**Brushless servo motor with built-in speed and position feedback**

**Who needs it**
- Builders of machine tools and robots, for horizontal axes driven directly or by belt. Nothing has to hold the axis when power is off.
- We make motors in series and sell them as catalogue components, 8,000 of this size a year.

**Performance**
- 2.2 N m continuous at 4,000 rpm; 10 N m peak
- Torque ripple at creep speed under 3% of rated torque
- Shaft end: 500 N across its middle for 20,000 hours at full speed; 200 N along the axis, momentarily

**Must fit**
- Flange with the pilot and hole circle of IEC 60072 FF115: pilot 95 j6 by 3 mm, four 9 mm holes on a 115 mm circle, with M8 screws put in from the motor's side
- Shaft end 19 k6 by 40 mm, key 6 by 6 by 28 mm, centre thread M6
- The customer's drive: 210 V link, block-shaped three-phase current, 8 A steady and 30 A peak
- The drive reads three switched position signals 120 electrical degrees apart, a three-phase speed voltage of 40 V at 4,000 rpm, and thermistors to DIN 44082. It supplies 15 V.
- Power gland Pg 21, spare entry Pg 11, twelve-pin M23 signal connector
- Cables can leave forwards, backwards or to either side

**Room and mass**
- Up to 130 mm wide, 185 mm high and 300 mm behind the flange face
- Up to 7.5 kg

**Surroundings and service**
- Coolant spray and chips: IP64
- 0 to 40 °C running, storage down to -20 °C
- Feedback parts can be changed without soldering or disturbing the bearings

**Cost**
- Factory cost up to 260 euros, tooling included

**Shop**
- Our works cuts, presses, winds and assembles. Regular suppliers cover castings, forgings, mouldings, profiles, sheet work, electronics, finishing and standard parts.

## Design

**What the numbers ask for**

At 4,000 rpm (419 rad/s), 2.2 N m is 920 W. The drive's 30 A must give 10 N m, so the motor needs at least 0.33 N m per ampere. Its voltage at full speed must also stay well under 210 V. The shaft sees 500 N at 20 mm from its shoulder. The flange sees 10 N m and the overhung motor.

**Getting at the flange screws**

The four holes lie within the outline of any body much over 100 mm across. A slim round body could clear the 13 mm screw heads at about 101 mm. With 5 mm walls its stator would be 91 mm across. Torque per length goes roughly with diameter squared, so the stack would be about 63 mm long against 50 mm for a 102 mm stator. That is a quarter more sheets and some 12% more magnet, which the cost aim speaks against.

I take a 115 mm square body and neck it behind the flange. Between the 7 mm flange and the ends of the tie rods that hold the motor together there is 26 mm free, enough for an M8 by 20 hexagon screw with its 5.3 mm head. The neck wastes little length, because the front bearing and its cap sit inside it.

**Stator and winding**

The stator has 100 sheets of 0.5 mm, a 60 mm bore and 36 slots. Each phase has six coils of 16 turns. With two phases carrying current, 384 conductors × 0.65 T × 0.05 m × 0.03 m give 0.37 N m per ampere. Rated torque takes 5.9 A and peak torque 27 A. The voltage at 4,000 rpm is 0.37 × 419 = 155 V. Two phases of 0.37 ohm add 20 V at 27 A cold and about 29 V hot, still under 210 V, but the inductive drop at full speed has to be added.

Liners and wedges of PPSU insulate the slots. Aramid tape separates the phases in the winding heads, and varnish sets everything.

**Magnets stepped for smoother torque**

Surface ferrite, with a remanence near 0.4 T, cannot give 0.65 T in the gap, so the tiles are samarium cobalt. A skewed stator would smooth the torque, but it would twist the slots and straight liners would no longer fit. Instead, four rows of six tiles are stepped by 2.5 degrees, which covers one 10 degree slot pitch. Two kinds of rotor sheet, each also used turned over, give all four positions.

A tile weighs 8 g and pulls outward with 0.008 × 0.0275 × 419² = 39 N. A 0.5 mm glass bandage, good for hundreds of MPa, holds the tiles at 6 × 39 / (2π × 6.25) = 6 MPa and leaves a 0.5 mm air gap.

**A housing that grips when hot**

The stator housing is a sawn 6063 extrusion, a round tube within a square one. A die casting would need draft: one degree over 122.5 mm is 2.1 mm a side to machine away. Every 8,000 euros of tooling written off in a year also adds a euro to each motor, so the simpler profile die serves the cost aim.

The housing is shrunk over the stack at about 170 °C. It outgrows the steel by 0.00116 mm per kelvin, so the loosest fit, 0.165 mm, lasts 142 K above room temperature. An estimated 1.9 MPa remains at 130 °C. Over 16,000 mm² with friction of 0.1 that holds about 150 N m against the 10 N m peak, so no pins are needed through the stack.

Four M4 tie rods run in the corners and clamp both end housings. At 2 kN each they grip with about 8,000 N × 0.15 × 0.05 m = 60 N m. One pin at each joint sets the angle.

**Shaft and bearings**

The bearing must pass over the 19 mm shaft end, so the front one is a sealed 6204 with a 20 mm bore. It takes thrust both ways: its inner ring sits between a shoulder and a circlip, its outer ring between the front shield and a screwed cap. The rear 6203 floats under a 70 N wave washer, so the shaft can lengthen.

The bearing centres are 146 mm apart and the load acts 40 mm ahead of the front one, which carries 500 × 186 / 146 = 637 N. With a 12.7 kN rating that is about 33,000 hours at 4,000 rpm. The C45 shaft bends with 20 N m at the front bearing, or 25 MPa at 20 mm diameter. The circlip groove just ahead of it sees about the same, and its sharp corners may treble that to 75 MPa, against some 250 MPa for C45 in rotating bending.

**Feedback behind the rear bearing**

Position sensors could read the motor's own magnets, but they would sit beside the hot winding head and could be reached only by disturbing a bearing. I put the feedback in its own housing behind the bearing wall. A hub on a 1:10 taper carries two six-pole rings, one for a small three-phase tachogenerator and one for three Hall latches. The latches stand 40 degrees apart, which is 120 electrical degrees with three pole pairs.

The tachogenerator's stator and the board share one aluminium carrier. It turns for phasing and is then clamped by three screws, which are reached from the rear. An M8 thread in the hub takes a puller.

**Cables and the box on top**

A box behind the motor would use up length, so it sits above the feedback housing. Its screws lie on a 40 mm square, so it can face four ways. Turned sideways, its floor window still overlaps the slot below by up to about 10 by 28 mm.

Three 1.5 mm² leads and the thermistor pair pass a grommet in the bearing wall. The power leads end on three M4 studs. With the box facing backwards, an outer lead needs about 54 mm from the grommet to the box's window and 34 mm on to its lug. Leads cut for the forward position alone, at 73 to 78 mm, would be 10 to 13 mm short, so they are 91 to 95 mm long. With the box facing forwards, the spare length bows up in front of the terminals. Thermistors, tachogenerator and signal connector all plug into the Hall board.

**Making the pieces at 8,000 a year**

- Front shield, feedback housing, cover, box and lid are die cast in A380. Seats and joint faces of the two housings and the box's rim are machined; cover and lid only have their holes drilled. The shield needs four slides round its neck.
- Sheets come from progressive dies, which suits 800,000 stator sheets a year.
- The shaft is turned and ground. The cap, balancing discs, hub and carrier are turned.
- Bearings, seals, magnets, screws and connectors are bought.

**Keeping coolant out**

A lip seal runs on the shaft. O-rings seal both spigots, and copper rings the cap screws. Sponge gaskets 2 mm thick lie under cover, box and lid; metal stops limit their squeeze to 0.75 mm.

**Assembly and service**

1. Wind, varnish and house the stator.
2. Put the front bearing into the shield, screw on its cap, press in the rotor, and fit circlip and seal.
3. Stand the feedback housing up, lay in shim and wave washer, and feed the leads through as the stator goes down.
4. Screw in the tie rods, lower the drive end with its rotor, and tighten the nuts.
5. Fit and phase the feedback, then fit box and terminals, and close up.

For service, the rear cover gives access to all the feedback parts. They come off without soldering, and the bearings stay in place.

**Check against the brief**

- Continuous 2.2 N m: to be tested for temperature. The 5.9 A is within 8 A.
- Peak 10 N m: 27 A of the drive's 30 by calculation, but not shown until saturation and hot magnets are worked in.
- Ripple: not shown. The voltage is flat over 54 − 10 − 7.5 = 36.5 degrees, but each phase conducts for 40, so torque may dip by up to 6%. Tiles of about 57.5 degrees, with narrower ribs between them, would close that gap and must be worked out, then tested; smaller steps would bring back cogging.
- Radial load and life: fatigue life is 33,000 hours by calculation, against 20,000. At the limits of the bearing's fit I estimate 23,000 hours, only 5% to spare in load, so rotor weight and magnetic pull must be added. It is still to be tested, as is the life of the grease in a warm motor.
- Momentary 200 N thrust: met, through the fixed bearing, which takes about 3 kN. A steady thrust of that size would shorten its life and is outside the rating.
- Flange, shaft end, entries and connector: met, with pilot 95 × 3, 9 mm holes on 115, shaft 19 × 40, key 6 × 6 × 28, M6, Pg 21, Pg 11 and M23.
- Position signals: met, at 120 electrical degrees, on the drive's 15 V. The 40 V speed signal is to be tested.
- Thermistors: met, three in series, one on each phase.
- Cable directions: met forwards; backwards is calculated, not yet sure. The box fits its seat in all four positions. With the box facing backwards the outer leads, 94 and 95 mm long, have a way of 54 + 34 = 88 mm; the middle one has 91 mm for 54 + 30 = 84 mm. With 6 to 7 mm to spare, that way must be laid out with its bends. Sideways is to be tested.
- Size: met, at about 116 mm wide, 163 mm high and 242 mm behind the flange, of 130, 185 and 300 mm. With the box facing backwards the connector reaches 262.5 mm.
- Mass: met, at an estimated 6.5 of 7.5 kg.
- IP64, and running and storage temperatures: to be tested.
- Feedback service: met.
- Cost: not costed; parts, tooling and labour must be added up against 260 euros. The short stack and extruded housing serve it.

The trade-offs are a costly die for the front shield and a stator fit that depends on the stack and housing staying below 160 °C. At the thermistors' 145 °C, 0.165 − 125 × 0.00116 = 0.02 mm of fit is left; that the drive stops the motor there has still to be agreed with the buyer.

design.py (build123d, millimetres) builds the pieces and their assembly, and ends with product, the parts list, where each made piece names the folder of its shop programs. Its other words: bodies: what moves as one, the first standing still; joins: how the copies of a body hold; joints: a tree, each at 0 in the pose drawn; order: each copy with the way it comes from, and how far; show: about six seconds of the product at work; stands: false if it is held, hung or bolted down; mounted: what a wall, door or bench holds; part_of: the larger machine; in_place: wound, tied or threaded where it sits; carries: the load of its use; yearly: how many are made in a year; spec: the ratings, loads, sizes and flows of such a product; drives: what moves each axis; tools: tool points with their payload; harnesses: wires and cables with their ends, holds and runs, cut to length. Part 1 of 3:

FILE: design.py
"""Six-pole permanent-magnet servo motor, 115 mm frame, 2.2 N m at 4,000 rpm, with tachogenerator and Hall sensors.

The shaft lies along x and the flange face at x = 0. Pieces round the shaft are built along their own z,
with their y pointing up. Names that end in _X are places along the shaft.
"""
import math

from build123d import *


# ---------------------------------------------------------------- frame
FRAME, FRAME_R = 115, 21
AXIS_Z = FRAME / 2
HOUSING_FRONT_X, HOUSING_REAR_X, REAR_X = -45.5, -168, -241
TIE_SQUARE, TIE_D, TIE_HOLE, TIE_LENGTH, TIE_THREAD, TIE_TIP_X = 92, 4, 4.5, 146, 14, -33.2
TIE_R = TIE_SQUARE / math.sqrt(2)
TIE_CHANNEL, TIE_SLIT, TIE_SINK = 6, 3.2, 6  # open channels leave the rods 1 of room all round and lead them to countersunk holes
PIN_AT, PIN_D, PIN_LENGTH, PIN_PROUD, PIN_HOLE, PIN_HOLE_DEPTH = (17, 53.5), 3, 8, 2.5, 3.2, 3.5  # a pin clocks each shield
SEAM = 0.4  # the stator housing's broken edges
REGISTER_D, REGISTER_DEPTH, REGISTER_LEAD = 103, 7, 1.2  # H7
SPIGOT_D, SPIGOT_LENGTH, SPIGOT_BORE = 102.96, 6, 94
ORING_BORE, ORING_CORD = 100, 1.5
GROOVE_D, GROOVE_FROM, GROOVE_WIDTH = 100.6, 2, 2.1  # squeezes the cord by 20%
STOCK = 0.5  # machining stock on the castings
LEAD_IN = 0.5
GASKET, GASKET_ROOM = 2, 1.25  # sponge sheet, squeezed by 0.75 when the metal faces meet
M4_CLEAR, M4_LEAD = 4.5, 3.2  # a cored lead stays under the 3.3 tap drill

# ---------------------------------------------------------------- front shield; flange IEC 60072 FF115
FLANGE, FLANGE_CORNER_D, FLANGE_T = 102, 136, 7
PILOT_D, PILOT_H, PILOT_BORE = 95, 3, 87
MOUNT_PCD, MOUNT_HOLE, MOUNT_SEAT = 115, 9, 16
NUT_SEAT_X, NUT_SEAT = -39.2, 12
NECK_FRONT, NECK_REAR = (45.8, -7.8), (47.5, -38.3)  # the neck's slanted faces: distance from the axis, place
NECK_DRAFT, NECK_ROOT_R = 1.5, 5
WEDGE_RIB, WEDGE_TIP_X, WEDGE_BLEND = 3.5, -10, 1
WEB_FRONT_X, WEB_REAR_X = -9, -12.5
FACE_RIBS, FACE_RIB, FACE_RIB_X = 8, 3.5, -2.5
SEAL_HUB_D, BEARING_HUB_D, HUB_END_X = 41, 54, -28.3
SEAL_HUB_X = -2  # inside the pilot, all that stands still stays this far behind a pulley on the shaft's shoulder
CAP_PCD, CAP_BOSS_D, CAP_SEAT_X = 57, 10, -6
CAP_CUP_D, CAP_CUP_BORE, CAP_CUP_X = 12.6, 8.8, -3.5  # each screw's head lies in a cup
CAP_D, CAP_BORE, CAP_T, CAP_NOSE, CAP_NOSE_D, CAP_NOSE_BORE = 68, 32, 7, 2, 46.9, 41

# ---------------------------------------------------------------- shaft and bearings; shaft end IEC 60072 19 k6 x 40
END_D, END_LENGTH = 19, 40
TRACK_D = 19.96  # the seal's track, 20 f7, ends in the square shoulder; the bearing slips over it
RELIEF_D, RELIEF_W = 18.6, 2  # grinding relief at the shoulder
KEY_W, KEY_LENGTH, KEY_X, KEYWAY_DEPTH = 6, 28, 17, 3.5  # DIN 6885 A
KEYWAY_W, KEYWAY_LENGTH = KEY_W - 0.03, KEY_LENGTH + 0.2  # P9
ROTOR_TURN = -45
FRONT_BEARING = (20, 47, 14, 28.6)  # 6204, sealed and greased: bore, outside, width, inner ring
REAR_BEARING = (17, 40, 12, 24.4)  # 6203
FRONT_SHOULDER_X, REAR_SHOULDER_X = -27, -160
FRONT_BEARING_X = FRONT_SHOULDER_X + FRONT_BEARING[2]
REAR_BEARING_X = REAR_SHOULDER_X - REAR_BEARING[2]
JOURNAL_FIT, FLOATING_FIT = 0.01, 0.02  # k6 on the shaft, G7 round the rear bearing; clearance C3 leaves room for the fit and a warm shaft
SEAL_D, SEAL_W, SEAL_X, SEAL_LAND_D, SEAL_LEAD = 35, 7, -3, 30, 1.5  # DIN 3760
CLIP_GROOVE_D, CLIP_GROOVE_W, CLIP_T = 19, 1.3, 1.2  # DIN 471
WAVE_OD, WAVE_ID, WAVE_T, WAVE_HIGH = 39.6, 33.2, 0.5, 1.9  # 3.55 high when free
SHIM = (28, 39.8, 0.3)  # DIN 988 28 x 40, keeps the wave washer off the aluminium
REAR_FLOOR_X = REAR_BEARING_X - WAVE_HIGH - SHIM[2]
BODY_D, COLLAR_D, COLLAR_W, CORE_SEAT_D, TAIL_D, SHOULDER_R = 25, 29, 5, 24.06, 22, 0.5
TAPER_D, TAPER_X, SHAFT_REAR_X, TAPER = 15, -180, -199, 0.1  # 1:10
TAPER_END_D = TAPER_D - TAPER * (TAPER_X - SHAFT_REAR_X)
JOURNAL_END_X = REAR_BEARING_X - 2
CENTRE_THREAD, CENTRE_TAP, CENTRE_DRILL, CENTRE_SINK = 6, 16, 20, 8  # after DIN 332 D, with a smaller cone

# ---------------------------------------------------------------- stator and rotor
SHEET, SHEETS, STACK_FRONT_X = 0.5, 100, -78
STACK = SHEET * SHEETS
STACK_REAR_X, STACK_MID_X = STACK_FRONT_X - STACK, STACK_FRONT_X - STACK / 2
# The housing outgrows the stack by 0.00116 a kelvin. The loosest fit (H7, 0.165 tight) lasts to 160 C; at 130 C it still
# presses with 1.9 MPa and holds 150 N m. The tightest stresses the housing with 135 MPa at -20 C.
STATOR_D, STATOR_BORE, SHRINK_FIT = 102, 60, 0.2
NOTCH_W, NOTCH_DEPTH = 3, 1.8  # clocks the sheets for stacking, winding and shrinking in
PROFILE_BORE, PROFILE_WALL = 100.5, 3.5
SLOTS, TOOTH, SLOT_MOUTH, SLOT_FROM, SLOT_TO, SLOT_R = 36, 2.7, 1.8, 31, 44, 0.75
SLOT_PITCH = 360 / SLOTS
LINER_T, LINER_LENGTH = 0.25, STACK + 6  # its legs run up under the tooth tips
WEDGE_T, WEDGE_R, WEDGE_LAP = 0.5, 0.75, 2.5  # a U that closes the slot inside the liner's legs
POLES, COIL_SPAN, HEAD_LENGTH, NOSE_W = 6, 5, 23, 9
INNER_LAYER, OUTER_LAYER = (34, 40), (41, 48)  # radii of the end turns
COIL_SIDE, COIL_PITCH = COIL_SPAN * SLOT_PITCH / 2, 2 * SLOT_PITCH
HEAD_END = STACK / 2 + HEAD_LENGTH  # this and the next two from the middle of the stack
ARM_FROM, ARM_TO = LINER_LENGTH / 2 + 4, HEAD_END - 5  # where the end turns cross each other
PHASE_TAPE_T, STAR_TAPE_T, LACING = 0.25, 0.3, (2, 0.4)
START_R, FINISH_R, LINK_D, POST_D, POST_H = 36.5, 44.5, 1.8, 2.2, 3.3  # where a coil's wire starts and ends
LINK_SLEEVE_D = 2.4
# First coils of U, V and W. V is wound the other way round, so the phases lie at 210, 90 and -30 electrical degrees:
# U, V, W in turn drive the shaft clockwise, seen from the drive end (IEC 60034-8).
PHASE_TURNS = (70, 90, 110)
PHASE_STEP = -240 / POLES
STAR_LINK, STAR_ARC = (1, 3), 46  # copper strip that laps the three finishing ends
STAR_R = FINISH_R + POST_D / 2 + STAR_LINK[0] / 2
POST_X = STACK_REAR_X - HEAD_LENGTH - POST_H
THERMISTOR, THERMISTOR_R = (4, 6, 2.5), 45
PTC_LEADS = (0.3, 2.5)  # outward from the bead's middle
THERMISTOR_TURNS = [turn + 360 / POLES for turn in PHASE_TURNS]  # a bead on the second coil of each phase
CORE_D, CORE_BORE, CORE_HOLE, CORE_HOLE_PCD = 52, CORE_SEAT_D - 0.04, 7, 38  # 200 MPa round the bore
CORE_GROOVE_W, CORE_GROOVE_R = 5, 11.1  # a tongue in each sheet clocks it and backs up the fit, with 32 MPa at peak torque
TILE_T, TILE_ROWS, TILE_ARC, TILE_LENGTH = 3, 4, 54, 12.3
ROW_PITCH, ROW_SHEETS = STACK / TILE_ROWS, SHEETS // TILE_ROWS  # each row has a packet of sheets, 0.2 longer than its tiles
CORE_RIB, CORE_RIB_H = 2.5, 0.8  # ribs on the sheets place each tile within 0.25 degrees
TILE_STEP = SLOT_PITCH / TILE_ROWS  # stepped rows in place of a skewed stack
ROW_TURNS = [(row - (TILE_ROWS - 1) / 2) * TILE_STEP for row in range(TILE_ROWS)]
MAGNET_D = CORE_D + 2 * TILE_T
BANDAGE_T = 0.5
DISC_D, DISC_BORE, DISC_T = 57, 24, 4  # 0.06 tight, and 0.03 at 120 C

# ---------------------------------------------------------------- feedback housing and cover
COVER_DEPTH = 6.5
COVER_WALL, COVER_RIM, COVER_SINK = 2.5, 1, 9
FEEDBACK_LENGTH = HOUSING_REAR_X - REAR_X - COVER_DEPTH
FEEDBACK_DRAFT, REAR_FRAME, REAR_FRAME_R = 0.5, 113.8, 20.4  # it narrows by its draft
FEEDBACK_WALL, BEARING_WALL, ROOM_TAPER = 2.8, 4, 0.9
REAR_HUB_D, REAR_HUB_X, REAR_HUB_BACK_X, REAR_HUB_BORE = 48, -159, -177, 28
CORNER_RIB, TIE_TAP, TIE_DRILL = 7, 13, 15.5
M4_TAP, M4_DRILL, M3_TAP, M3_DRILL = 10.5, 12.5, 7.5, 9  # depths of blind holes
GROMMET_R, GROMMET_HOLE, GROMMET_BORE, GROMMET_D, GROMMET_LIP = 38, 14, 10, 16, 1.5  # the leads pass with their lugs and plug on
PAD_Y, PAD_LENGTH, PAD_WIDTH = FRAME / 2, 52, 66  # the box's seat
WINDOW_X, WINDOW_LENGTH, WINDOW_WIDTH, WINDOW_R = -195, 20, 28, 8  # the leads' way through the box's floor
SEAT_WINDOW = (44, 27)  # the slot under it, which it meets whichever way the box is turned

# ---------------------------------------------------------------- tachogenerator and position sensor
CARRIER_X, CARRIER_LENGTH, CARRIER_D, CARRIER_BORE = -184, 30, 70, 55
CARRIER_RIM_D, CARRIER_RIM_T, CARRIER_SEAT_D = 76.9, 3, 77
CLAMP_R, CLAMP_TURN, CLAMP_POST = 42.5, 30, 8.8
CLAMP_TOP_X = CARRIER_X - CARRIER_RIM_T + 0.1  # the rim stands proud, so that the washers pinch it
TACHO_D, TACHO_BORE, TACHO_SEAT_D, TACHO_SHEETS, TACHO_SLOTS, TACHO_X = 57.9, 32, 58, 20, 18, -191
TACHO_STACK = TACHO_SHEETS * SHEET
TACHO_SLOT_FROM, TACHO_SLOT_TO, TACHO_TOOTH, TACHO_MOUTH, TACHO_HEAD = 17, 25, 2.8, 1.2, 6.5
TACHO_TIP_R, TACHO_FLOOR_R, TACHO_LINER_LENGTH = 0.8, 2.2, TACHO_STACK + 3
TACHO_KEYWAY_W, TACHO_KEYWAY_TO = 4, 30.8  # a tongue on each sheet clocks the stack to the Hall board within 0.1 degree
TACHO_LEAD_R, BOARD_NOTCH = 21, 6
HUB_D, HUB_COLLAR_D, HUB_NOSE_D, HUB_COLLAR_X, HUB_NOSE_X, HUB_REAR_X = 23.95, 29, 19.95, -202, -207.5, -212
HUB_TAPER_END_X, PULL_THREAD = -202, 8
RING_D, RING_BORE, RING_LENGTH = 29.9, 24, 12
SLEEVE_D, SLEEVE_WALL = 31, 0.5
POSITION_RING = (30, 20, 4)  # outside, bore, length
BOARD_D, BOARD_BORE, BOARD_T, BOARD_PCD, BOARD_TURN, BOARD_HOLE, HALL_R = 72, 16, 1.6, 64, 30, 3.2, 12.5
BOARD_X = CARRIER_X - CARRIER_LENGTH
HALL_TURNS = [PHASE_TURNS[0] + 4 * 360 / POLES + k * PHASE_STEP for k in range(3)]  # R, S and T lie on the axes of U, V and W, four poles on
TACHO_NETS, HALL_NETS = ("TACHO_R", "TACHO_S", "TACHO_T", "TACHO_STAR"), ("HALL_R", "HALL_S", "HALL_T")
PTC_NETS = ("PTC1", "PTC2")
BOARD_NETS = (*TACHO_NETS, *HALL_NETS, "GND", "+15V", *PTC_NETS)  # pins 1 to 11 of the board's socket

# ---------------------------------------------------------------- terminal box; its own origin is the middle of its foot
BOX_X, BOX_Z = -208, AXIS_Z + PAD_Y + GASKET_ROOM
BOX_FOOT, BOX_TOP, BOX_H, BOX_R = (61, 73), (67, 81), 40, 4
ROOM_FLOOR, ROOM_TOP, BOX_FLOOR = (55, 68), (59, 74), 3
BOX_SCREWS = 40  # on a square, so that the box can be turned
LID_SCREWS, LID_H, LID_SEAT, LID_WALL, LID_RECESS = (56, 71), 5, 2.5, 2.2, 5
LID_BOSS, LID_REBATE = 4.8, 2  # the gasket runs inside the screws
BOX_FEET = 6.8  # they bear on the seat through the gasket
ENTRY_Z, FRONT_PAD, SIDE_PAD, REAR_PAD = 21.5, 63, 27, 24
POWER_Y, SIGNAL_Y = -13.5, 18
PG21 = (28.3, 1.588, 32, 3.7, 8)  # DIN 40430: thread, pitch; the plug's head, its height, thread length
PG11 = (18.6, 1.411, 22, 3, 7)  # on the far wall
PLUG_DOME, PLUG_SEAL_T, PLUG_SQUEEZE = 1, 1.5, 0.25
SOCKET_HOLE, SOCKET_FLANGE, SOCKET_FLANGE_T, SOCKET_SCREWS = 20, 25, 1.5, 19.8  # M23 flange receptacle
SOCKET_BARREL, SOCKET_THREAD_D, SOCKET_LENGTH, SOCKET_THREAD, SOCKET_TAIL = 21, 22.8, 21, 7, 5
SOCKET_LAND_D, SOCKET_LAND = 22.2, 1.3  # a plain band at each end of the thread
TERMINAL_X, TERMINAL_Z, TERMINAL_SCREWS, TERMINAL_PITCH = -12, 13, 55, 15
TERMINAL_BOARD, TERMINAL_POCKET, BARRIER_H = (18, 65, 6), 3.2, 8
BOSS_TAP, BOSS_DRILL = 9, 10.2
BOX_BOSSES = [(TERMINAL_X, -TERMINAL_SCREWS / 2), (TERMINAL_X, TERMINAL_SCREWS / 2)]
EARTH_AT, EARTH_SEAT, EARTH_SEAT_Z = (7, -26), 9.1, 15  # a square post, which keys the saddle
SADDLE_GAP, SADDLE_W, SADDLE_LEG, SADDLE_T = 9.6, 9, 5, 1  # over a 1.5 mm2 wire its legs still hold the post by 1.9
LUG_T, LUG_LENGTH, LUG_BARREL = 0.8, 12, 3.8  # DIN 46234 ring lugs

# ---------------------------------------------------------------- standard parts
CAP_HEADS = {2.5: (4.5, 2), 3: (5.5, 2.5), 4: (7, 3), 6: (10, 5)}  # ISO 4762: head, key
CHEESE_HEAD, CAP_SCREW_LENGTH = (7, 2.6, 1.2), 30  # ISO 1207 M4: head, its height, slot
NUT = (7, 3.2)  # ISO 4032: across flats, height
WASHER_M4, WASHER_M6, CLAMP_WASHER, LOCK_WASHER = (4.3, 9, 0.8), (6.4, 12, 1.6), (4.3, 12, 1), (4.3, 7, 0.5)  # bore, outside, thickness
SEALING_RING = (4.2, 7.9, 1)  # DIN 7603 A 4 x 8

ON_FLOOR = (Align.CENTER, Align.CENTER, Align.MIN)
HANGING = (Align.CENTER, Align.CENTER, Align.MAX)


def slope(degrees):
    return math.tan(math.radians(degrees))


def polar(radius, degrees):
    return radius * math.cos(math.radians(degrees)), radius * math.sin(math.radians(degrees))


def rounded(corners):
    """For each corner of a closed outline, the points that it becomes: itself, or start, middle and end of its radius."""
    points = [Vector(*corner[:2]) for corner in corners]
    for k, corner in enumerate(corners):
        here = points[k]
        if len(corner) == 2:
            yield [here]
            continue
        back, ahead = (points[k - 1] - here).normalized(), (points[(k + 1) % len(points)] - here).normalized()
        radius, half = corner[2], math.radians(back.get_angle(ahead)) / 2
        leg = radius / math.tan(half)
        yield [here + back * leg, here + (back + ahead).normalized() * (radius / math.sin(half) - radius), here + ahead * leg]


def profile(*corners, plane=Plane.XZ):
    """A closed outline; a third number in a corner is its radius."""
    bends = list(rounded(corners))
    with BuildSketch(plane) as outline:
        with BuildLine():
            for bend, following in zip(bends, bends[1:] + bends[:1]):
                if len(bend) == 3:
                    ThreePointArc(*bend)
                Line(bend[-1], following[0])
        make_face()
    return outline.sketch


def around(corners, count, start=0):
    """These corners, repeated round the axis."""
    turns = [polar(1, start + 360 / count * k) for k in range(count)]
    return [(u * c - v * s, u * s + v * c, *radius) for c, s in turns for u, v, *radius in corners]


def mirrored(corners):
    """One side of a slot or rib and its mirror image, as one outline."""
    return [(u, -v, *radius) for u, v, *radius in corners] + list(reversed(corners))


def tapped(d, pitch, depth, drill_depth):
    """What a blind tapped hole takes away, down from z = 0."""
    core = (d - pitch) / 2
    with BuildPart() as hole:
        revolve(profile((0, 0), (d / 2, 0), (d / 2, -depth), (core, -depth), (core, -drill_depth), (0, -drill_depth - core * slope(31))), Axis.Z)
    return hole.part


def drilled(d, depth):
    """What a blind drilled hole takes away, down from z = 0."""
    with BuildPart() as hole:
        revolve(profile((0, 0), (d / 2, 0), (d / 2, -depth), (0, -depth - d / 2 * slope(20))), Axis.Z)
    return hole.part


def ribbed_square(side, radius, rib):
    """Corners of a rounded square with a rib reaching in from each corner to the tie rods' line."""
    half, centre, foot = side / 2, side / 2 - radius, 45 - math.degrees(math.asin(rib / 2 / radius))
    tip = TIE_SQUARE / 2
    way_in = [(half, centre + radius * slope(foot / 2), radius / 3), (*(centre + v for v in polar(radius, foot)), 1.5), (tip, tip - rib / math.sqrt(2), rib / 2 - 0.5)]
    return around(way_in + [(v, u, r) for u, v, r in reversed(way_in)], 4)


def level(z):
    return Plane.XY.offset(z)


# ================================================================ housings
def front_shield_casting():
    half, back, spigot_end = FLANGE / 2, HOUSING_FRONT_X - STOCK, HOUSING_FRONT_X - SPIGOT_LENGTH - STOCK
    plate_front, reach = NECK_REAR[1], 35
    with BuildPart() as shield:
        # plate, and the block from which neck and flange are left
        with BuildSketch(level(back)):
            RectangleRounded(FRAME, FRAME, FRAME_R)
        extrude(amount=plate_front - back)
        with BuildSketch(level(plate_front)):
            Rectangle(FLANGE, FLANGE)
            Circle(FLANGE_CORNER_D / 2, mode=Mode.INTERSECT)
        extrude(amount=STOCK - plate_front)
        fillet(shield.edges(Select.LAST).filter_by_position(Axis.Z, plate_front - 0.01, plate_front + 0.01), 1.5)
        # four scoops make room for the mounting screws
        for k in range(4):
            scoop = profile((*NECK_FRONT, 1.2), (*NECK_REAR, NECK_ROOT_R), (NECK_REAR[0] + reach, NECK_REAR[1] - reach * slope(NECK_DRAFT)),
                            (NECK_FRONT[0] + reach, NECK_FRONT[1] + reach * slope(NECK_DRAFT)), plane=Plane.XZ.rotated((0, 0, 45 + 90 * k)))
            extrude(scoop, amount=FRAME / 2, both=True, mode=Mode.SUBTRACT)
        # flat seats for the mounting screws and the tie nuts
        with BuildSketch(level(-FLANGE_T)):
            with PolarLocations(MOUNT_PCD / 2 + 10, 4, 45):
                SlotCenterToCenter(20, MOUNT_SEAT)
        extrude(amount=-2, mode=Mode.SUBTRACT)
        with BuildSketch(level(NUT_SEAT_X)):
            with PolarLocations(TIE_R + 10, 4, 45):
                SlotCenterToCenter(20, NUT_SEAT)
        extrude(amount=2, mode=Mode.SUBTRACT)
        # a wedge rib blends into each flat of the neck
        with BuildPart(mode=Mode.PRIVATE) as rib:
            foot = WEDGE_RIB / 2 + 2 * WEDGE_BLEND
            section = mirrored([(half - 1, foot), (half, foot), (half, WEDGE_RIB / 2, WEDGE_BLEND), (FRAME / 2 + 1, WEDGE_RIB / 2)])
            extrude(profile(*section, plane=level(plate_front)), amount=WEDGE_TIP_X - plate_front, dir=(0, 0, 1))
            extrude(profile((half - 1, plate_front), (FRAME / 2, plate_front), (half, WEDGE_TIP_X), (half - 1, WEDGE_TIP_X)), amount=foot, both=True, mode=Mode.INTERSECT)
        with PolarLocations(0, 4):
            add(rib.part)
        # pilot and spigot
        with BuildSketch(level(STOCK)):
            Circle(PILOT_D / 2 + STOCK + 0.1)
        extrude(amount=PILOT_H, taper=2)
        with BuildSketch(level(back)):
            Circle(SPIGOT_D / 2 + STOCK + 0.2)
        extrude(amount=-SPIGOT_LENGTH, taper=2)
        # the flange face is a ring of pockets between ribs, with four cups for the screws
        revolve(profile((0, PILOT_H + STOCK), (PILOT_BORE / 2, PILOT_H + STOCK), (PILOT_BORE / 2 - 0.4, WEB_FRONT_X + 6, 3), (PILOT_BORE / 2 - 5.5, WEB_FRONT_X, 3),
                        (SEAL_HUB_D / 2 + 0.5, WEB_FRONT_X, 1), (SEAL_HUB_D / 2, SEAL_HUB_X), (0, SEAL_HUB_X)), Axis.Z, mode=Mode.SUBTRACT)
        with BuildSketch(level(WEB_FRONT_X - 1)):
            with PolarLocations((SEAL_HUB_D + PILOT_BORE) / 4, FACE_RIBS, 180 / FACE_RIBS):
                Rectangle((PILOT_BORE - SEAL_HUB_D) / 2 + 2, FACE_RIB + 1)
        extrude(amount=FACE_RIB_X - WEB_FRONT_X + 1, taper=3)
        with BuildSketch(level(WEB_FRONT_X)):
            with PolarLocations(CAP_PCD / 2, 4):
                Circle(CAP_CUP_D / 2)
        extrude(amount=CAP_CUP_X - WEB_FRONT_X, taper=5)
        with BuildSketch(level(WEB_FRONT_X)):
            with PolarLocations((CAP_PCD - CAP_CUP_D) / 2, 4):
                Rectangle(CAP_CUP_D / 2, CAP_CUP_D / 2)
        extrude(amount=CAP_CUP_X - WEB_FRONT_X, taper=5)
        with BuildSketch(level(CAP_CUP_X)):
            with PolarLocations(CAP_PCD / 2, 4):
                Circle(CAP_CUP_BORE / 2)
        extrude(amount=CAP_SEAT_X - CAP_CUP_X, taper=6, mode=Mode.SUBTRACT)
        # the neck is hollow from behind, round the bearing hub
        with BuildPart(mode=Mode.SUBTRACT):
            revolve(profile((0, spigot_end), (SPIGOT_BORE / 2 + 0.5, spigot_end), (SPIGOT_BORE / 2 - 0.3, WEB_REAR_X + 8, 1.2),
                            (SPIGOT_BORE / 2 - 7.5, WEB_REAR_X, 5), (0, WEB_REAR_X)), Axis.Z)
            with BuildSketch(level(spigot_end)):
                Rectangle(91, 91, rotation=45)
            extrude(amount=-spigot_end, taper=4, mode=Mode.INTERSECT)
        with BuildSketch(level(WEB_REAR_X)) as hub:
            Circle(BEARING_HUB_D / 2 + 0.6)
            with PolarLocations(CAP_PCD / 2, 4):
                Circle(CAP_BOSS_D / 2)
            fillet(hub.vertices().sort_by_distance((0, 0, 0))[:8], 1.5)
        extrude(amount=HUB_END_X - WEB_REAR_X, taper=2)
        seat = FRONT_BEARING[1] / 2
        revolve(profile((0, SEAL_HUB_X), (SEAL_D / 2 - 0.3, SEAL_HUB_X), (SEAL_D / 2 - 0.8, SEAL_X - SEAL_W + STOCK), (SEAL_LAND_D / 2 - 0.6, SEAL_X - SEAL_W + STOCK),
                        (SEAL_LAND_D / 2 - 0.4, FRONT_BEARING_X - STOCK), (seat - 0.9, FRONT_BEARING_X - STOCK), (seat - 0.3, HUB_END_X), (0, HUB_END_X)),
                Axis.Z, mode=Mode.SUBTRACT)
        # the cap screws' holes are cored from both sides
        for start, radius in ((CAP_SEAT_X, 1.75), (HUB_END_X, 2.1)):
            with BuildSketch(level(start)):
                with PolarLocations(CAP_PCD / 2, 4):
                    Circle(radius)
            extrude(amount=SEAL_X - SEAL_W + STOCK - start, taper=1.5, mode=Mode.SUBTRACT)
    return shield.part


def spigot_cut(face, way):
    """What the lathe takes round a shield's spigot, which stands on z = face and points along way."""
    r, groove, far = SPIGOT_D / 2, GROOVE_D / 2, 80
    steps = [(far, 0), (r, 0), (r, GROOVE_FROM), (groove, GROOVE_FROM), (groove, GROOVE_FROM + GROOVE_WIDTH), (r, GROOVE_FROM + GROOVE_WIDTH),
             (r, SPIGOT_LENGTH - LEAD_IN), (r - LEAD_IN, SPIGOT_LENGTH), (40, SPIGOT_LENGTH), (40, SPIGOT_LENGTH + 1), (far, SPIGOT_LENGTH + 1)]
    return profile(*[(radius, face + way * height) for radius, height in steps])


def make_front_shield():
    seat, seal, pilot = FRONT_BEARING[1] / 2, SEAL_D / 2, PILOT_D / 2
    with BuildPart() as shield:
        add(front_shield_casting())
        revolve(spigot_cut(HOUSING_FRONT_X, -1), Axis.Z, mode=Mode.SUBTRACT)
        # flange face and pilot
        revolve(profile((80, 0), (pilot, 0), (pilot, PILOT_H - LEAD_IN), (pilot - LEAD_IN, PILOT_H), (40, PILOT_H), (40, PILOT_H + 1), (80, PILOT_H + 1)),
                Axis.Z, mode=Mode.SUBTRACT)
        # seal bore and bearing seat
        revolve(profile((0, SEAL_HUB_X), (seal + LEAD_IN, SEAL_HUB_X), (seal, SEAL_HUB_X - SEAL_LEAD), (seal, SEAL_X - SEAL_W), (SEAL_LAND_D / 2, SEAL_X - SEAL_W),
                        (SEAL_LAND_D / 2, FRONT_BEARING_X), (seat, FRONT_BEARING_X), (seat, HUB_END_X + LEAD_IN), (seat + LEAD_IN, HUB_END_X), (0, HUB_END_X)),
                Axis.Z, mode=Mode.SUBTRACT)
        with PolarLocations(MOUNT_PCD / 2, 4, 45):
            CounterSinkHole(MOUNT_HOLE / 2, MOUNT_HOLE / 2 + LEAD_IN, FLANGE_T + 1, 90)
        with Locations(Plane.YX.offset(-HOUSING_FRONT_X)), GridLocations(TIE_SQUARE, TIE_SQUARE, 2, 2):
            CounterSinkHole(TIE_HOLE / 2, TIE_SINK / 2, 10, 90)
        with Locations((*PIN_AT, HOUSING_FRONT_X)), Locations(Plane.YX):
            add(drilled(PIN_HOLE, PIN_HOLE_DEPTH), mode=Mode.SUBTRACT)
        with PolarLocations(CAP_PCD / 2, 4):
            Hole(M4_CLEAR / 2)
    return shield.part


def housing_section():
    """The extruded section: a round tube in a square one, hollow in the corners, where the tie rods run in open channels."""
    inside = FRAME - 2 * PROFILE_WALL
    with BuildSketch() as section:
        RectangleRounded(FRAME, FRAME, FRAME_R)
        Circle(PROFILE_BORE / 2, mode=Mode.SUBTRACT)
        with BuildSketch(mode=Mode.SUBTRACT) as channels:
            add(profile(*ribbed_square(inside, FRAME_R - PROFILE_WALL, TIE_CHANNEL + 4.5), plane=Plane.XY))
            Circle(STATOR_D / 2 + PROFILE_WALL, mode=Mode.SUBTRACT)
            with PolarLocations(FRAME / 2, 4):
                Rectangle(20, 40, mode=Mode.SUBTRACT)
            fillet(channels.vertices().filter_by(lambda v: min(abs(v.X), abs(v.Y)) < 21), 1.5)
        with GridLocations(TIE_SQUARE, TIE_SQUARE, 2, 2):
            Circle(TIE_CHANNEL / 2, mode=Mode.SUBTRACT)
        with PolarLocations(TIE_R, 4, 45):
            Rectangle(TIE_CHANNEL + 1, TIE_SLIT, align=(Align.MAX, Align.CENTER), mode=Mode.SUBTRACT)
        fillet(section.vertices().filter_by(lambda v: math.isclose(abs(abs(v.X) - abs(v.Y)), TIE_SLIT / math.sqrt(2), abs_tol=0.01)), 0.5)
    return section.sketch


def make_stator_housing():
    length, register, seat = HOUSING_FRONT_X - HOUSING_REAR_X, REGISTER_D / 2, STATOR_D / 2
    shoulder = STACK_FRONT_X - HOUSING_REAR_X
    with BuildPart() as housing:
        extrude(housing_section(), amount=length)
        chamfer([edge for end in housing.faces().filter_by(Plane.XY) for edge in end.outer_wire().edges()], SEAM)
        # rear register and stator seat; front register
        revolve(profile((0, 0), (register + LEAD_IN, 0), (register, REGISTER_LEAD), (register, REGISTER_DEPTH),
                        (seat, REGISTER_DEPTH + REGISTER_LEAD), (seat, shoulder), (0, shoulder)),
                Axis.Z, mode=Mode.SUBTRACT)
        revolve(profile((0, length), (register + LEAD_IN, length), (register, length - REGISTER_LEAD), (register, length - REGISTER_DEPTH), (0, length - REGISTER_DEPTH)),
                Axis.Z, mode=Mode.SUBTRACT)
        with Locations(PIN_AT), Locations(level(length), Plane.YX):
            add(drilled(PIN_D, PIN_LENGTH - PIN_PROUD), mode=Mode.SUBTRACT)
    return housing.part


def box_seat(height):
    """The plane of the terminal box's seat on the feedback housing; its x runs along the shaft."""
    return Plane((0, height, BOX_X - HOUSING_REAR_X), x_dir=(0, 0, 1), z_dir=(0, 1, 0))


def mouth_corners(inward=0):
    """Corners of the feedback housing's mouth, moved inward."""
    wall = FEEDBACK_WALL + inward
    return ribbed_square(REAR_FRAME - 2 * wall, REAR_FRAME_R - wall, CORNER_RIB + 2 * inward)


def feedback_room():
    with BuildPart() as room:
        loft([profile(*mouth_corners(), plane=level(-FEEDBACK_LENGTH - STOCK)), profile(*mouth_corners(ROOM_TAPER), plane=level(-BEARING_WALL))])
        fillet(room.edges().group_by(Axis.Z)[-1], 1)
    return room.part


def feedback_housing_casting():
    mouth, room, seat = -FEEDBACK_LENGTH - STOCK, REAR_FRAME - 2 * FEEDBACK_WALL, REAR_BEARING[1] / 2
    hub_front, hub_back = REAR_HUB_X - HOUSING_REAR_X, REAR_HUB_BACK_X - HOUSING_REAR_X
    floor = REAR_FLOOR_X - HOUSING_REAR_X + STOCK
    with BuildPart() as housing:
        with BuildSketch(level(STOCK)):
            RectangleRounded(FRAME, FRAME, FRAME_R)
        extrude(amount=mouth - STOCK, taper=FEEDBACK_DRAFT)
        with BuildSketch(box_seat(PAD_Y + STOCK)):
            RectangleRounded(PAD_LENGTH, PAD_WIDTH, 3)
        extrude(amount=-3)
        # the room, with corner ribs for the tie rods and the cover screws
        add(feedback_room(), mode=Mode.SUBTRACT)
        # two ribs under the seat take the box's screws
        with BuildSketch(level(-BEARING_WALL)):
            with Locations((0, room / 2 - 0.7)), GridLocations(BOX_SCREWS, 0, 2, 1):
                RectangleRounded(10, 6.8, 2)
        extrude(amount=BEARING_WALL - FEEDBACK_LENGTH + 2.5, taper=1)
        # three posts carry the tachogenerator
        with BuildSketch(level(-BEARING_WALL)):
            with PolarLocations(CLAMP_R - 2, 3, CLAMP_TURN):
                SlotCenterToCenter(4, CLAMP_POST)
        extrude(amount=CLAMP_TOP_X - STOCK - HOUSING_REAR_X + BEARING_WALL, taper=2)
        # spigot and bearing hub
        revolve(profile((SPIGOT_BORE / 2, STOCK), (SPIGOT_D / 2 + STOCK + 0.2, STOCK), (SPIGOT_D / 2 + STOCK, SPIGOT_LENGTH + STOCK),
                        (SPIGOT_BORE / 2 + 0.4, SPIGOT_LENGTH + STOCK)), Axis.Z)
        revolve(profile((0, hub_front), (REAR_HUB_D / 2 - 0.4, hub_front, 1), (REAR_HUB_D / 2, 0), (REAR_HUB_D / 2 - 0.4, hub_back, 2), (0, hub_back)), Axis.Z)
        revolve(profile((0, hub_front), (seat - 0.3, hub_front), (seat - 0.9, floor), (REAR_HUB_BORE / 2, floor), (REAR_HUB_BORE / 2 + 0.3, hub_back), (0, hub_back)),
                Axis.Z, mode=Mode.SUBTRACT)
        roots = housing.edges().filter_by(GeomType.CIRCLE).filter_by(lambda e: abs(e.radius - REAR_HUB_D / 2) < 0.2)
        fillet(roots, 1.5)
        with BuildSketch(level(STOCK)):
            with GridLocations(TIE_SQUARE, TIE_SQUARE, 2, 2):
                Circle(M4_LEAD / 2)  # cored leads for the tie rods' holes
        extrude(amount=-M4_TAP, taper=2, mode=Mode.SUBTRACT)
        with BuildSketch(box_seat(PAD_Y + STOCK)):
            SlotOverall(*SEAT_WINDOW)
        extrude(amount=-6, taper=3, mode=Mode.SUBTRACT)
    return housing.part


def make_feedback_housing():
    seat, hub_front = (REAR_BEARING[1] + FLOATING_FIT) / 2, REAR_HUB_X - HOUSING_REAR_X
    floor, step, top = (x - HOUSING_REAR_X for x in (REAR_FLOOR_X, CARRIER_X, CLAMP_TOP_X))
    with BuildPart() as housing:
        add(feedback_housing_casting())
        revolve(spigot_cut(0, 1), Axis.Z, mode=Mode.SUBTRACT)
        revolve(profile((0, hub_front), (seat + LEAD_IN, hub_front), (seat, hub_front - LEAD_IN), (seat, floor), (0, floor)), Axis.Z, mode=Mode.SUBTRACT)
        # rear face, the carrier's register in the posts, the box's seat
        split(bisect_by=level(-FEEDBACK_LENGTH))
        revolve(profile((0, step), (CARRIER_SEAT_D / 2, step), (CARRIER_SEAT_D / 2, top + LEAD_IN), (CARRIER_SEAT_D / 2 + LEAD_IN, top),
                        (CLAMP_R + 5, top), (CLAMP_R + 5, top - 1), (0, top - 1)), Axis.Z, mode=Mode.SUBTRACT)
        split(bisect_by=box_seat(PAD_Y), keep=Keep.BOTTOM)
        with Locations((0, GROMMET_R)):
            Hole(GROMMET_HOLE / 2, BEARING_WALL + 1)
        with GridLocations(TIE_SQUARE, TIE_SQUARE, 2, 2):
            add(tapped(TIE_D, 0.7, TIE_TAP, TIE_DRILL), mode=Mode.SUBTRACT)
            Cone(0, TIE_SINK / 2, TIE_SINK / 2, align=HANGING, mode=Mode.SUBTRACT)
        with Locations(PIN_AT):
            add(drilled(PIN_HOLE, PIN_HOLE_DEPTH), mode=Mode.SUBTRACT)
        with Locations(Plane.YX.offset(FEEDBACK_LENGTH)), GridLocations(TIE_SQUARE, TIE_SQUARE, 2, 2):
            add(tapped(4, 0.7, M4_TAP, M4_DRILL), mode=Mode.SUBTRACT)
        with Locations((0, 0, top)), PolarLocations(CLAMP_R, 3, CLAMP_TURN), Locations(Plane.YX):
            add(tapped(4, 0.7, M4_TAP, M4_DRILL), mode=Mode.SUBTRACT)
        with Locations(box_seat(PAD_Y)), GridLocations(BOX_SCREWS, BOX_SCREWS, 2, 2):
            Hole(2, 12)
    return housing.part


def cover_dish(outward=0):
    """Corners of the eight-sided dish in the cover, between its screws."""
    out, half, radius = REAR_FRAME / 2 - 5 + outward, 29 + outward / 2, 4 + outward
    return around([(out, -half, radius), (out, half, radius)], 4)


def rear_cover_casting():
    """The outer face lies on z = 0."""
    with BuildPart() as cover:
        with BuildSketch(level(COVER_DEPTH)):
            RectangleRounded(REAR_FRAME, REAR_FRAME, REAR_FRAME_R)
        extrude(amount=-COVER_DEPTH, taper=2)
        fillet(cover.edges().group_by(Axis.Z)[0], 1.5)
        # the gasket lies in a rebate, whose rim bears on the housing; the middle is dished
        with BuildSketch(level(COVER_DEPTH)):
            RectangleRounded(REAR_FRAME - 2 * COVER_RIM, REAR_FRAME - 2 * COVER_RIM, REAR_FRAME_R - COVER_RIM)
        extrude(amount=-GASKET_ROOM, taper=8, mode=Mode.SUBTRACT)
        extrude(profile(*cover_dish(), plane=level(COVER_DEPTH)), amount=COVER_WALL - COVER_DEPTH, taper=5, mode=Mode.SUBTRACT)
        fillet(cover.edges().filter_by_position(Axis.Z, COVER_WALL - 0.01, COVER_WALL + 0.01), 1.5)
        # the screws' holes are cored small
        with BuildPart(mode=Mode.PRIVATE) as pin:
            revolve(profile((0, 0), (COVER_SINK / 2 - STOCK, 0), (1.9, 2.1), (1.6, COVER_DEPTH), (0, COVER_DEPTH)), Axis.Z)
        with GridLocations(TIE_SQUARE, TIE_SQUARE, 2, 2):
            add(pin.part, mode=Mode.SUBTRACT)
    return cover.part


def make_rear_cover():
    with BuildPart() as cover:
        add(rear_cover_casting())
        with Locations(Plane.YX), GridLocations(TIE_SQUARE, TIE_SQUARE, 2, 2):
            CounterSinkHole(M4_CLEAR / 2, COVER_SINK / 2, counter_sink_angle=90)
    return cover.part


def make_cover_gasket():
    inset = COVER_RIM + 0.1
    with BuildPart() as gasket:
        with BuildSketch():
            RectangleRounded(REAR_FRAME - 2 * inset, REAR_FRAME - 2 * inset, REAR_FRAME_R - inset)
            add(profile(*mouth_corners(1.8), plane=Plane.XY), mode=Mode.SUBTRACT)
            with GridLocations(TIE_SQUARE, TIE_SQUARE, 2, 2):
                Circle(M4_CLEAR / 2, mode=Mode.SUBTRACT)
        extrude(amount=GASKET)
    return gasket.part


def make_tie_rod():
    with BuildPart() as rod:
        Cylinder(TIE_D / 2, TIE_LENGTH, align=HANGING)
        chamfer(rod.edges().filter_by(GeomType.CIRCLE), LEAD_IN)
    return rod.part


def make_bearing_cap():
    """Its nose bears on the outer ring of the fixed bearing at z = 0."""
    back, nose, rim = -CAP_NOSE - CAP_T, CAP_NOSE_D / 2, CAP_D / 2
    with BuildPart() as cap:
        revolve(profile((CAP_NOSE_BORE / 2, 0), (nose - LEAD_IN, 0), (nose, -LEAD_IN), (nose, -CAP_NOSE), (rim - LEAD_IN, -CAP_NOSE), (rim, -CAP_NOSE - LEAD_IN),
                        (rim, back), (CAP_BORE / 2, back), (CAP_BORE / 2, -CAP_NOSE), (CAP_NOSE_BORE / 2, -CAP_NOSE)), Axis.Z)
        with PolarLocations(CAP_PCD / 2, 4):
            Hole(2)
    return cap.part


def make_rating_plate():  # on the far side
    with BuildPart() as plate:
        with BuildSketch():
            RectangleRounded(74, 37, 2)
        extrude(amount=SHEET)
    return plate.part


# ================================================================ terminal box
FRONT_WALL = Plane((BOX_TOP[0] / 2, 0, ENTRY_Z), x_dir=(0, 1, 0), z_dir=(1, 0, 0))
FAR_WALL = Plane((0, BOX_TOP[1] / 2, ENTRY_Z), x_dir=(-1, 0, 0), z_dir=(0, 1, 0))


def box_room(size, boss):
    """Corners of the box's inside at one height: a rectangle less a boss round each lid screw."""
    x, y = LID_SCREWS[0] / 2 - boss, LID_SCREWS[1] / 2 - boss
    quarter = [(size[0] / 2, y, 1.5), (x, y, boss / 2), (x, size[1] / 2, 1.5)]
    return around(quarter + [(-u, v, r) for u, v, r in reversed(quarter)], 2)


def box_mouth(outward=0):
    """Corners of the box's mouth, moved outward."""
    return box_room([side + 2 * outward for side in ROOM_TOP], LID_BOSS - outward)


def terminal_box_casting():
    rim = BOX_H + STOCK
    with BuildPart() as box:
        with BuildSketch():
            RectangleRounded(*BOX_FOOT, BOX_R)
        with BuildSketch(level(rim)):
            RectangleRounded(*BOX_TOP, BOX_R)
        loft()
        # upright pads on the sloping walls: two are milled for the entries, the rear one is spare
        for turn, width, out in ((0, FRONT_PAD, BOX_TOP[0] / 2 + 0.8), (90, SIDE_PAD, BOX_TOP[1] / 2 + 0.8), (180, REAR_PAD, BOX_TOP[0] / 2 - 0.2)):
            with BuildSketch(level(rim).rotated((0, 0, turn))):
                with Locations((out - 5, 0)):
                    Rectangle(10, width)
            extrude(amount=-rim, taper=0.75)
        loft([profile(*box_room(ROOM_FLOOR, LID_BOSS + 1.4), plane=level(BOX_FLOOR)), profile(*box_mouth(), plane=level(rim))], mode=Mode.SUBTRACT)
        fillet(box.edges().filter_by_position(Axis.Z, BOX_FLOOR - 0.01, BOX_FLOOR + 0.01), 1)
        # bosses for the terminal board and the earth screw, and the leads' window
        with BuildSketch(level(BOX_FLOOR)):
            with Locations(*BOX_BOSSES):
                Circle(4.5)
        extrude(amount=TERMINAL_Z - BOX_FLOOR, taper=3)
        with BuildSketch(level(EARTH_SEAT_Z)):
            with Locations(EARTH_AT):
                RectangleRounded(EARTH_SEAT, EARTH_SEAT, 0.8)
        extrude(amount=BOX_FLOOR - EARTH_SEAT_Z, taper=-3)
        with BuildSketch(level(BOX_FLOOR)):
            with Locations((WINDOW_X - BOX_X, 0)):
                RectangleRounded(WINDOW_LENGTH + 1, WINDOW_WIDTH + 1, WINDOW_R + 0.5)
        extrude(amount=-BOX_FLOOR, taper=10, mode=Mode.SUBTRACT)
        with BuildSketch():
            with GridLocations(BOX_SCREWS, BOX_SCREWS, 2, 2):
                Circle(BOX_FEET / 2)
        extrude(amount=-GASKET_ROOM, taper=8)
        # cored leads for the holes of the lid screws and the earth screw
        with BuildSketch(level(rim)):
            with GridLocations(*LID_SCREWS, 2, 2):
                Circle(M4_LEAD / 2)
        with BuildSketch(level(EARTH_SEAT_Z)):
            with Locations(EARTH_AT):
                Circle(M4_LEAD / 2)
        extrude(amount=-M4_TAP, taper=2, mode=Mode.SUBTRACT)
    return box.part


def make_terminal_box():
    with BuildPart() as box:
        add(terminal_box_casting())
        split(bisect_by=level(BOX_H), keep=Keep.BOTTOM)
        split(bisect_by=FRONT_WALL, keep=Keep.BOTTOM)
        split(bisect_by=FAR_WALL, keep=Keep.BOTTOM)
        with Locations(FRONT_WALL):
            with Locations((POWER_Y, 0)):
                Hole(PG21[0] / 2, 8)
            with Locations((SIGNAL_Y, 0)):
                Hole(SOCKET_HOLE / 2, 8)
                with GridLocations(SOCKET_SCREWS, SOCKET_SCREWS, 2, 2):
                    Hole(1.25, 8)
        with Locations(FAR_WALL):
            Hole(PG11[0] / 2, 8)
        with Locations((0, 0, BOX_H)), GridLocations(*LID_SCREWS, 2, 2):
            add(tapped(4, 0.7, M4_TAP, M4_DRILL), mode=Mode.SUBTRACT)
        with Locations((*EARTH_AT, EARTH_SEAT_Z)):
            add(tapped(4, 0.7, M4_TAP, M4_DRILL), mode=Mode.SUBTRACT)
        with Locations((0, 0, TERMINAL_Z)), Locations(*BOX_BOSSES):
            add(tapped(4, 0.7, BOSS_TAP, BOSS_DRILL), mode=Mode.SUBTRACT)
        with GridLocations(BOX_SCREWS, BOX_SCREWS, 2, 2):
            Hole(M4_CLEAR / 2, BOX_FLOOR + 1)
    return box.part


def lid_casting():
    with BuildPart() as lid:
        with BuildSketch():
            RectangleRounded(*BOX_TOP, BOX_R)
        extrude(amount=LID_H, taper=8)
        fillet(lid.edges().group_by(Axis.Z)[-1], 1.2)
        # the corners are stepped down for the screw heads
        with BuildSketch(level(LID_H)):
            with GridLocations(LID_SCREWS[0] + 20 - 2 * LID_RECESS, LID_SCREWS[1] + 20 - 2 * LID_RECESS, 2, 2):
                RectangleRounded(20, 20, LID_RECESS)
        extrude(amount=LID_SEAT - LID_H, taper=8, mode=Mode.SUBTRACT)
        # the gasket's rebate and the hollow
        extrude(profile(*box_mouth(LID_REBATE), plane=Plane.XY), amount=GASKET_ROOM, taper=8, mode=Mode.SUBTRACT)
        extrude(profile(*box_room(ROOM_TOP, LID_RECESS + 2), plane=Plane.XY), amount=LID_H - LID_WALL, taper=8, mode=Mode.SUBTRACT)
        fillet(lid.edges().filter_by_position(Axis.Z, LID_H - LID_WALL - 0.01, LID_H - LID_WALL + 0.01), 0.8)
    return lid.part


def make_lid():
    with BuildPart() as lid:
        add(lid_casting())
        with GridLocations(*LID_SCREWS, 2, 2):
            Hole(M4_CLEAR / 2)
    return lid.part


def make_lid_gasket():
    with BuildPart() as gasket:
        with BuildSketch():
            add(profile(*box_mouth(LID_REBATE - 0.1), plane=Plane.XY))
            add(profile(*box_mouth(-1.2), plane=Plane.XY), mode=Mode.SUBTRACT)
        extrude(amount=GASKET)
    return gasket.part


def make_box_gasket():
    with BuildPart() as gasket:
        with BuildSketch():
            RectangleRounded(PAD_LENGTH + 1, PAD_WIDTH + 1, 3)
            SlotOverall(*SEAT_WINDOW, mode=Mode.SUBTRACT)
            with GridLocations(BOX_SCREWS, BOX_SCREWS, 2, 2):
                Circle(BOX_FEET / 2, mode=Mode.SUBTRACT)
        extrude(amount=GASKET)
    return gasket.part


def make_terminal_board():
    width, length, height = TERMINAL_BOARD
    with BuildPart() as board:
        with BuildSketch():
            RectangleRounded(width, length, 3)
        extrude(amount=height, taper=1.5)
        # barriers between the studs
        with BuildSketch(level(height)):
            with GridLocations(0, TERMINAL_PITCH, 1, 4):
                RectangleRounded(width - 2, 2, 0.7)
        extrude(amount=BARRIER_H, taper=1.5)
        # hexagon pockets keep the studs from turning
        with BuildSketch():
            with GridLocations(0, TERMINAL_PITCH, 1, 3):
                RegularPolygon(NUT[0] / 2 + 0.15, 6, major_radius=False)
        extrude(amount=TERMINAL_POCKET, taper=1, mode=Mode.SUBTRACT)
        with BuildSketch():
            with GridLocations(0, TERMINAL_PITCH, 1, 3):
                Circle(M4_CLEAR / 2)
            with GridLocations(0, TERMINAL_SCREWS, 1, 2):
                Circle(M4_CLEAR / 2 + 0.1)
        extrude(amount=height, taper=1, mode=Mode.SUBTRACT)
    return board.part


# ================================================================ stator
def slot_half(radius, slots=SLOTS, tooth=TOOTH):
    """Half the width of a slot between teeth with parallel flanks."""
    return radius * slope(180 / slots) - tooth / 2 / math.cos(math.pi / slots)


STATOR_SLOT = mirrored([(STATOR_BORE / 2 - 1, SLOT_MOUTH / 2), (SLOT_FROM, SLOT_MOUTH / 2), (SLOT_FROM, slot_half(SLOT_FROM)), (SLOT_TO, slot_half(SLOT_TO), SLOT_R)])
STATOR_NOTCH = mirrored([(STATOR_D / 2 - NOTCH_DEPTH, NOTCH_W / 2, 0.3), (STATOR_D / 2 + 0.5, NOTCH_W / 2)])

def make_stator_lamination():
    with BuildPart() as lamination:
        with BuildSketch():
            Circle((STATOR_D + SHRINK_FIT) / 2)
            Circle(STATOR_BORE / 2, mode=Mode.SUBTRACT)
            with PolarLocations(0, SLOTS, SLOT_PITCH / 2):
                add(profile(*STATOR_SLOT, plane=Plane.XY), mode=Mode.SUBTRACT)
            add(profile(*STATOR_NOTCH, plane=Plane.XY), mode=Mode.SUBTRACT)
        extrude(amount=SHEET)
    return lamination.part


def folded(outside, inside, length):
    """A U of film between these two outlines, of which one side is given."""
    with BuildPart() as film:
        extrude(profile(*mirrored(outside), *reversed(mirrored(inside)), plane=Plane.XY), amount=length / 2, both=True)
    return film.part


def on_flank(radius, inset=0, slots=SLOTS, tooth=TOOTH):
    """The point at this radius that lies so far inside a slot's flank."""
    return radius, slot_half(radius, slots, tooth + 2 * inset)


def liner_side(inset=0):
    return [on_flank(SLOT_FROM, inset), (*on_flank(SLOT_TO - inset, inset), SLOT_R - inset)]


def make_slot_liner():
    return folded(liner_side(), liner_side(LINER_T), LINER_LENGTH)


def wedge_side(inset=0, lap=WEDGE_LAP):
    return [on_flank(SLOT_FROM + lap, LINER_T + inset), (*on_flank(SLOT_FROM + inset, LINER_T + inset), WEDGE_R - inset)]


def make_slot_wedge():
    return folded(wedge_side(), wedge_side(WEDGE_T), LINER_LENGTH)


def coil_section(radii, halves, turn, z):
    return profile(*around(mirrored(list(zip(radii, halves))), 1, turn), plane=level(z))


def coil():
    """16 turns of two 0.85 wires. Its two sides leave the slots into an inner and an outer layer, so that the coils nest like a basket."""
    in_slot = (SLOT_FROM + WEDGE_LAP + 0.1, SLOT_TO - SLOT_R)
    filled = [slot_half(r) - LINER_T - 0.01 for r in in_slot]
    in_wedge = mirrored(wedge_side(WEDGE_T + 0.01, WEDGE_LAP + 0.5))
    with BuildPart() as turns:
        for way, layer in ((-1, OUTER_LAYER), (1, INNER_LAYER)):
            side, nose, end = way * COIL_SIDE, way * ARM_TO, way * HEAD_END
            bends = [(in_slot, filled, side, LINER_LENGTH / 2 + 0.5), (layer, (2.5, 2.9), side, ARM_FROM),
                     (layer, (4.8, 4.8), side / 2, (ARM_FROM + ARM_TO) / 2), (layer, (NOSE_W / 2, NOSE_W / 2), 0, ARM_TO)]
            loft([coil_section(*bend[:3], -bend[3]) for bend in reversed(bends)] + [coil_section(*bend) for bend in bends], ruled=True)
            extrude(profile(*around(in_wedge, 1, side), plane=Plane.XY), amount=LINER_LENGTH / 2, both=True)
            extrude(profile((INNER_LAYER[0], nose), (OUTER_LAYER[1], nose), (OUTER_LAYER[1], end, 3.5), (INNER_LAYER[0], end, 3.5)), amount=NOSE_W / 2, both=True)
    return turns.part


def link_path():
    """From the end of one coil to the start of the next."""
    pitch, z = 360 / POLES, LINK_SLEEVE_D / 2 - HEAD_END - POST_H
    return Edge.make_three_point_arc((FINISH_R, 0, z), (*polar((START_R + FINISH_R) / 2, pitch / 2), z), (*polar(START_R, pitch), z))


def make_phase_winding():
    """Six coils in series, each wound against the last. The wire starts on the first coil's rear nose and ends on the last one's.

    The turns are drawn as solid bundles.
    """
    with BuildPart() as winding:
        with PolarLocations(0, POLES):
            add(coil())
        with BuildSketch(level(1 - HEAD_END)):
            for radius in (START_R, FINISH_R):
                with PolarLocations(radius, POLES):
                    Circle(POST_D / 2)
        extrude(amount=-POST_H - 1)
        for k in range(POLES - 1):
            path = link_path().rotate(Axis.Z, k * 360 / POLES)
            with BuildSketch(Plane(path @ 0, z_dir=path % 0)):
                Circle(LINK_D / 2)
            sweep(path=path)
    return winding.part


def make_link_sleeve():
    bare = POST_D / 2 / link_path().length
    path = link_path().trim(bare, 1 - bare)
    with BuildPart() as sleeve:
        with BuildSketch(Plane(path @ 0, z_dir=path % 0)):
            Circle(LINK_SLEEVE_D / 2)
            Circle(LINK_D / 2 + 0.02, mode=Mode.SUBTRACT)
        sweep(path=path)
    return sleeve.part


def phase_tape(way):
    """Paper between the two layers of a head, and between each coil and the next; drawn as one piece."""
    between, half = (INNER_LAYER[1] + OUTER_LAYER[0]) / 2, PHASE_TAPE_T / 2
    with BuildPart() as tape:
        with BuildSketch(level(way * ARM_FROM)):
            Circle(between + half)
            Circle(between - half, mode=Mode.SUBTRACT)
        extrude(amount=way * (ARM_TO - ARM_FROM))
        with BuildPart(mode=Mode.PRIVATE) as leaves:
            for side, radii in ((-COIL_SIDE, (between + half / 2, OUTER_LAYER[1])), (COIL_SIDE, (INNER_LAYER[0], between))):
                loft([coil_section(radii, (half, half), side * k / 4, way * (ARM_TO + (ARM_FROM - ARM_TO) * k / 4)) for k in range(5)], ruled=True)
            extrude(coil_section((INNER_LAYER[0], OUTER_LAYER[1]), (half, half), 0, way * ARM_TO), amount=HEAD_END - ARM_TO, dir=(0, 0, way))
        with PolarLocations(0, SLOTS // 2, COIL_PITCH / 2):
            add(leaves.part)
    return tape.part


def make_front_phase_tape():
    return phase_tape(1)


def make_rear_phase_tape():
    return phase_tape(-1)


def lacing(end):
    """A stitch round the head over every second tooth, and the run that joins the stitches."""
    (width, t), inner, outer, root = LACING, INNER_LAYER[0] - 0.25, OUTER_LAYER[1] + 0.25, LINER_LENGTH / 2 - 1
    loops = [[(inner - out, root - out, 1.5 + out), (outer + out, root - out, 3 + out), (outer + out, end + out, 1.5 + out), (inner - out, end + out, 1.5 + out)] for out in (t, 0)]
    with BuildPart() as cord:
        with Locations((0, 0, (ARM_FROM + ARM_TO - width) / 2)):
            add(ring(2 * outer + t, 2 * outer - t / 4, width))
        with BuildPart(mode=Mode.PRIVATE) as stitch:
            extrude(profile(*loops[0]), amount=width / 2, both=True)
            extrude(profile(*loops[1]), amount=width / 2, both=True, mode=Mode.SUBTRACT)
        with PolarLocations(0, SLOTS // 2, COIL_PITCH / 2):
            add(stitch.part)
    return cord.part


def make_front_lacing():
    return lacing(HEAD_END)


def make_rear_lacing():
    """It also binds down the sleeved links and the taped star point."""
    return lacing(HEAD_END + POST_H + STAR_TAPE_T)


def star_strip(grown=0):
    beyond = math.degrees(grown / STAR_R)
    with BuildPart() as strip:
        with BuildSketch(Plane.XZ.rotated((0, 0, -beyond))):
            with Locations((STAR_R, 0)):
                Rectangle(STAR_LINK[0] + 2 * grown, STAR_LINK[1] + 2 * grown)
        revolve(axis=Axis.Z, revolution_arc=STAR_ARC + 2 * beyond)
    return strip.part


def make_star_link():
    return star_strip()


def make_star_tape():
    """Wrapped round the link and its three joints."""
    ends = [polar(FINISH_R, STAR_ARC / 2 + k * COIL_PITCH) for k in (-1, 0, 1)]
    with BuildPart() as tape:
        add(star_strip(STAR_TAPE_T))
        with Locations(*ends):
            Cylinder(POST_D / 2 + STAR_TAPE_T, STAR_LINK[1] + 2 * STAR_TAPE_T)
            with Locations((0, 0, -STAR_LINK[1] / 2)):
                Cylinder(POST_D / 2 + 0.02, POST_H, align=ON_FLOOR, mode=Mode.SUBTRACT)
        add(star_strip(), mode=Mode.SUBTRACT)
    return tape.part


def make_thermistor():
    with BuildPart() as bead:
        Box(THERMISTOR[1], THERMISTOR[2], THERMISTOR[0], align=(Align.CENTER, Align.MIN, Align.MIN))
        fillet(bead.edges(), 0.6)
    return bead.part


# ================================================================ rotor
KEYWAY = Plane((0, END_D / 2 - KEYWAY_DEPTH, KEY_X), x_dir=(0, 0, 1), z_dir=(0, 1, 0))
CORE_GROOVE_LENGTH = STACK + 10  # between the cutter's centres; it runs out at the rear
CORE_GROOVE = Plane((0, CORE_GROOVE_R, STACK_FRONT_X - CORE_GROOVE_LENGTH / 2), x_dir=(0, 0, 1), z_dir=(0, 1, 0))
COLLAR_X, CORE_SEAT_END_X = STACK_FRONT_X + DISC_T, STACK_REAR_X - DISC_T - 1
CLIP_X = FRONT_BEARING_X + CLIP_T - CLIP_GROOVE_W  # the groove's rear flank
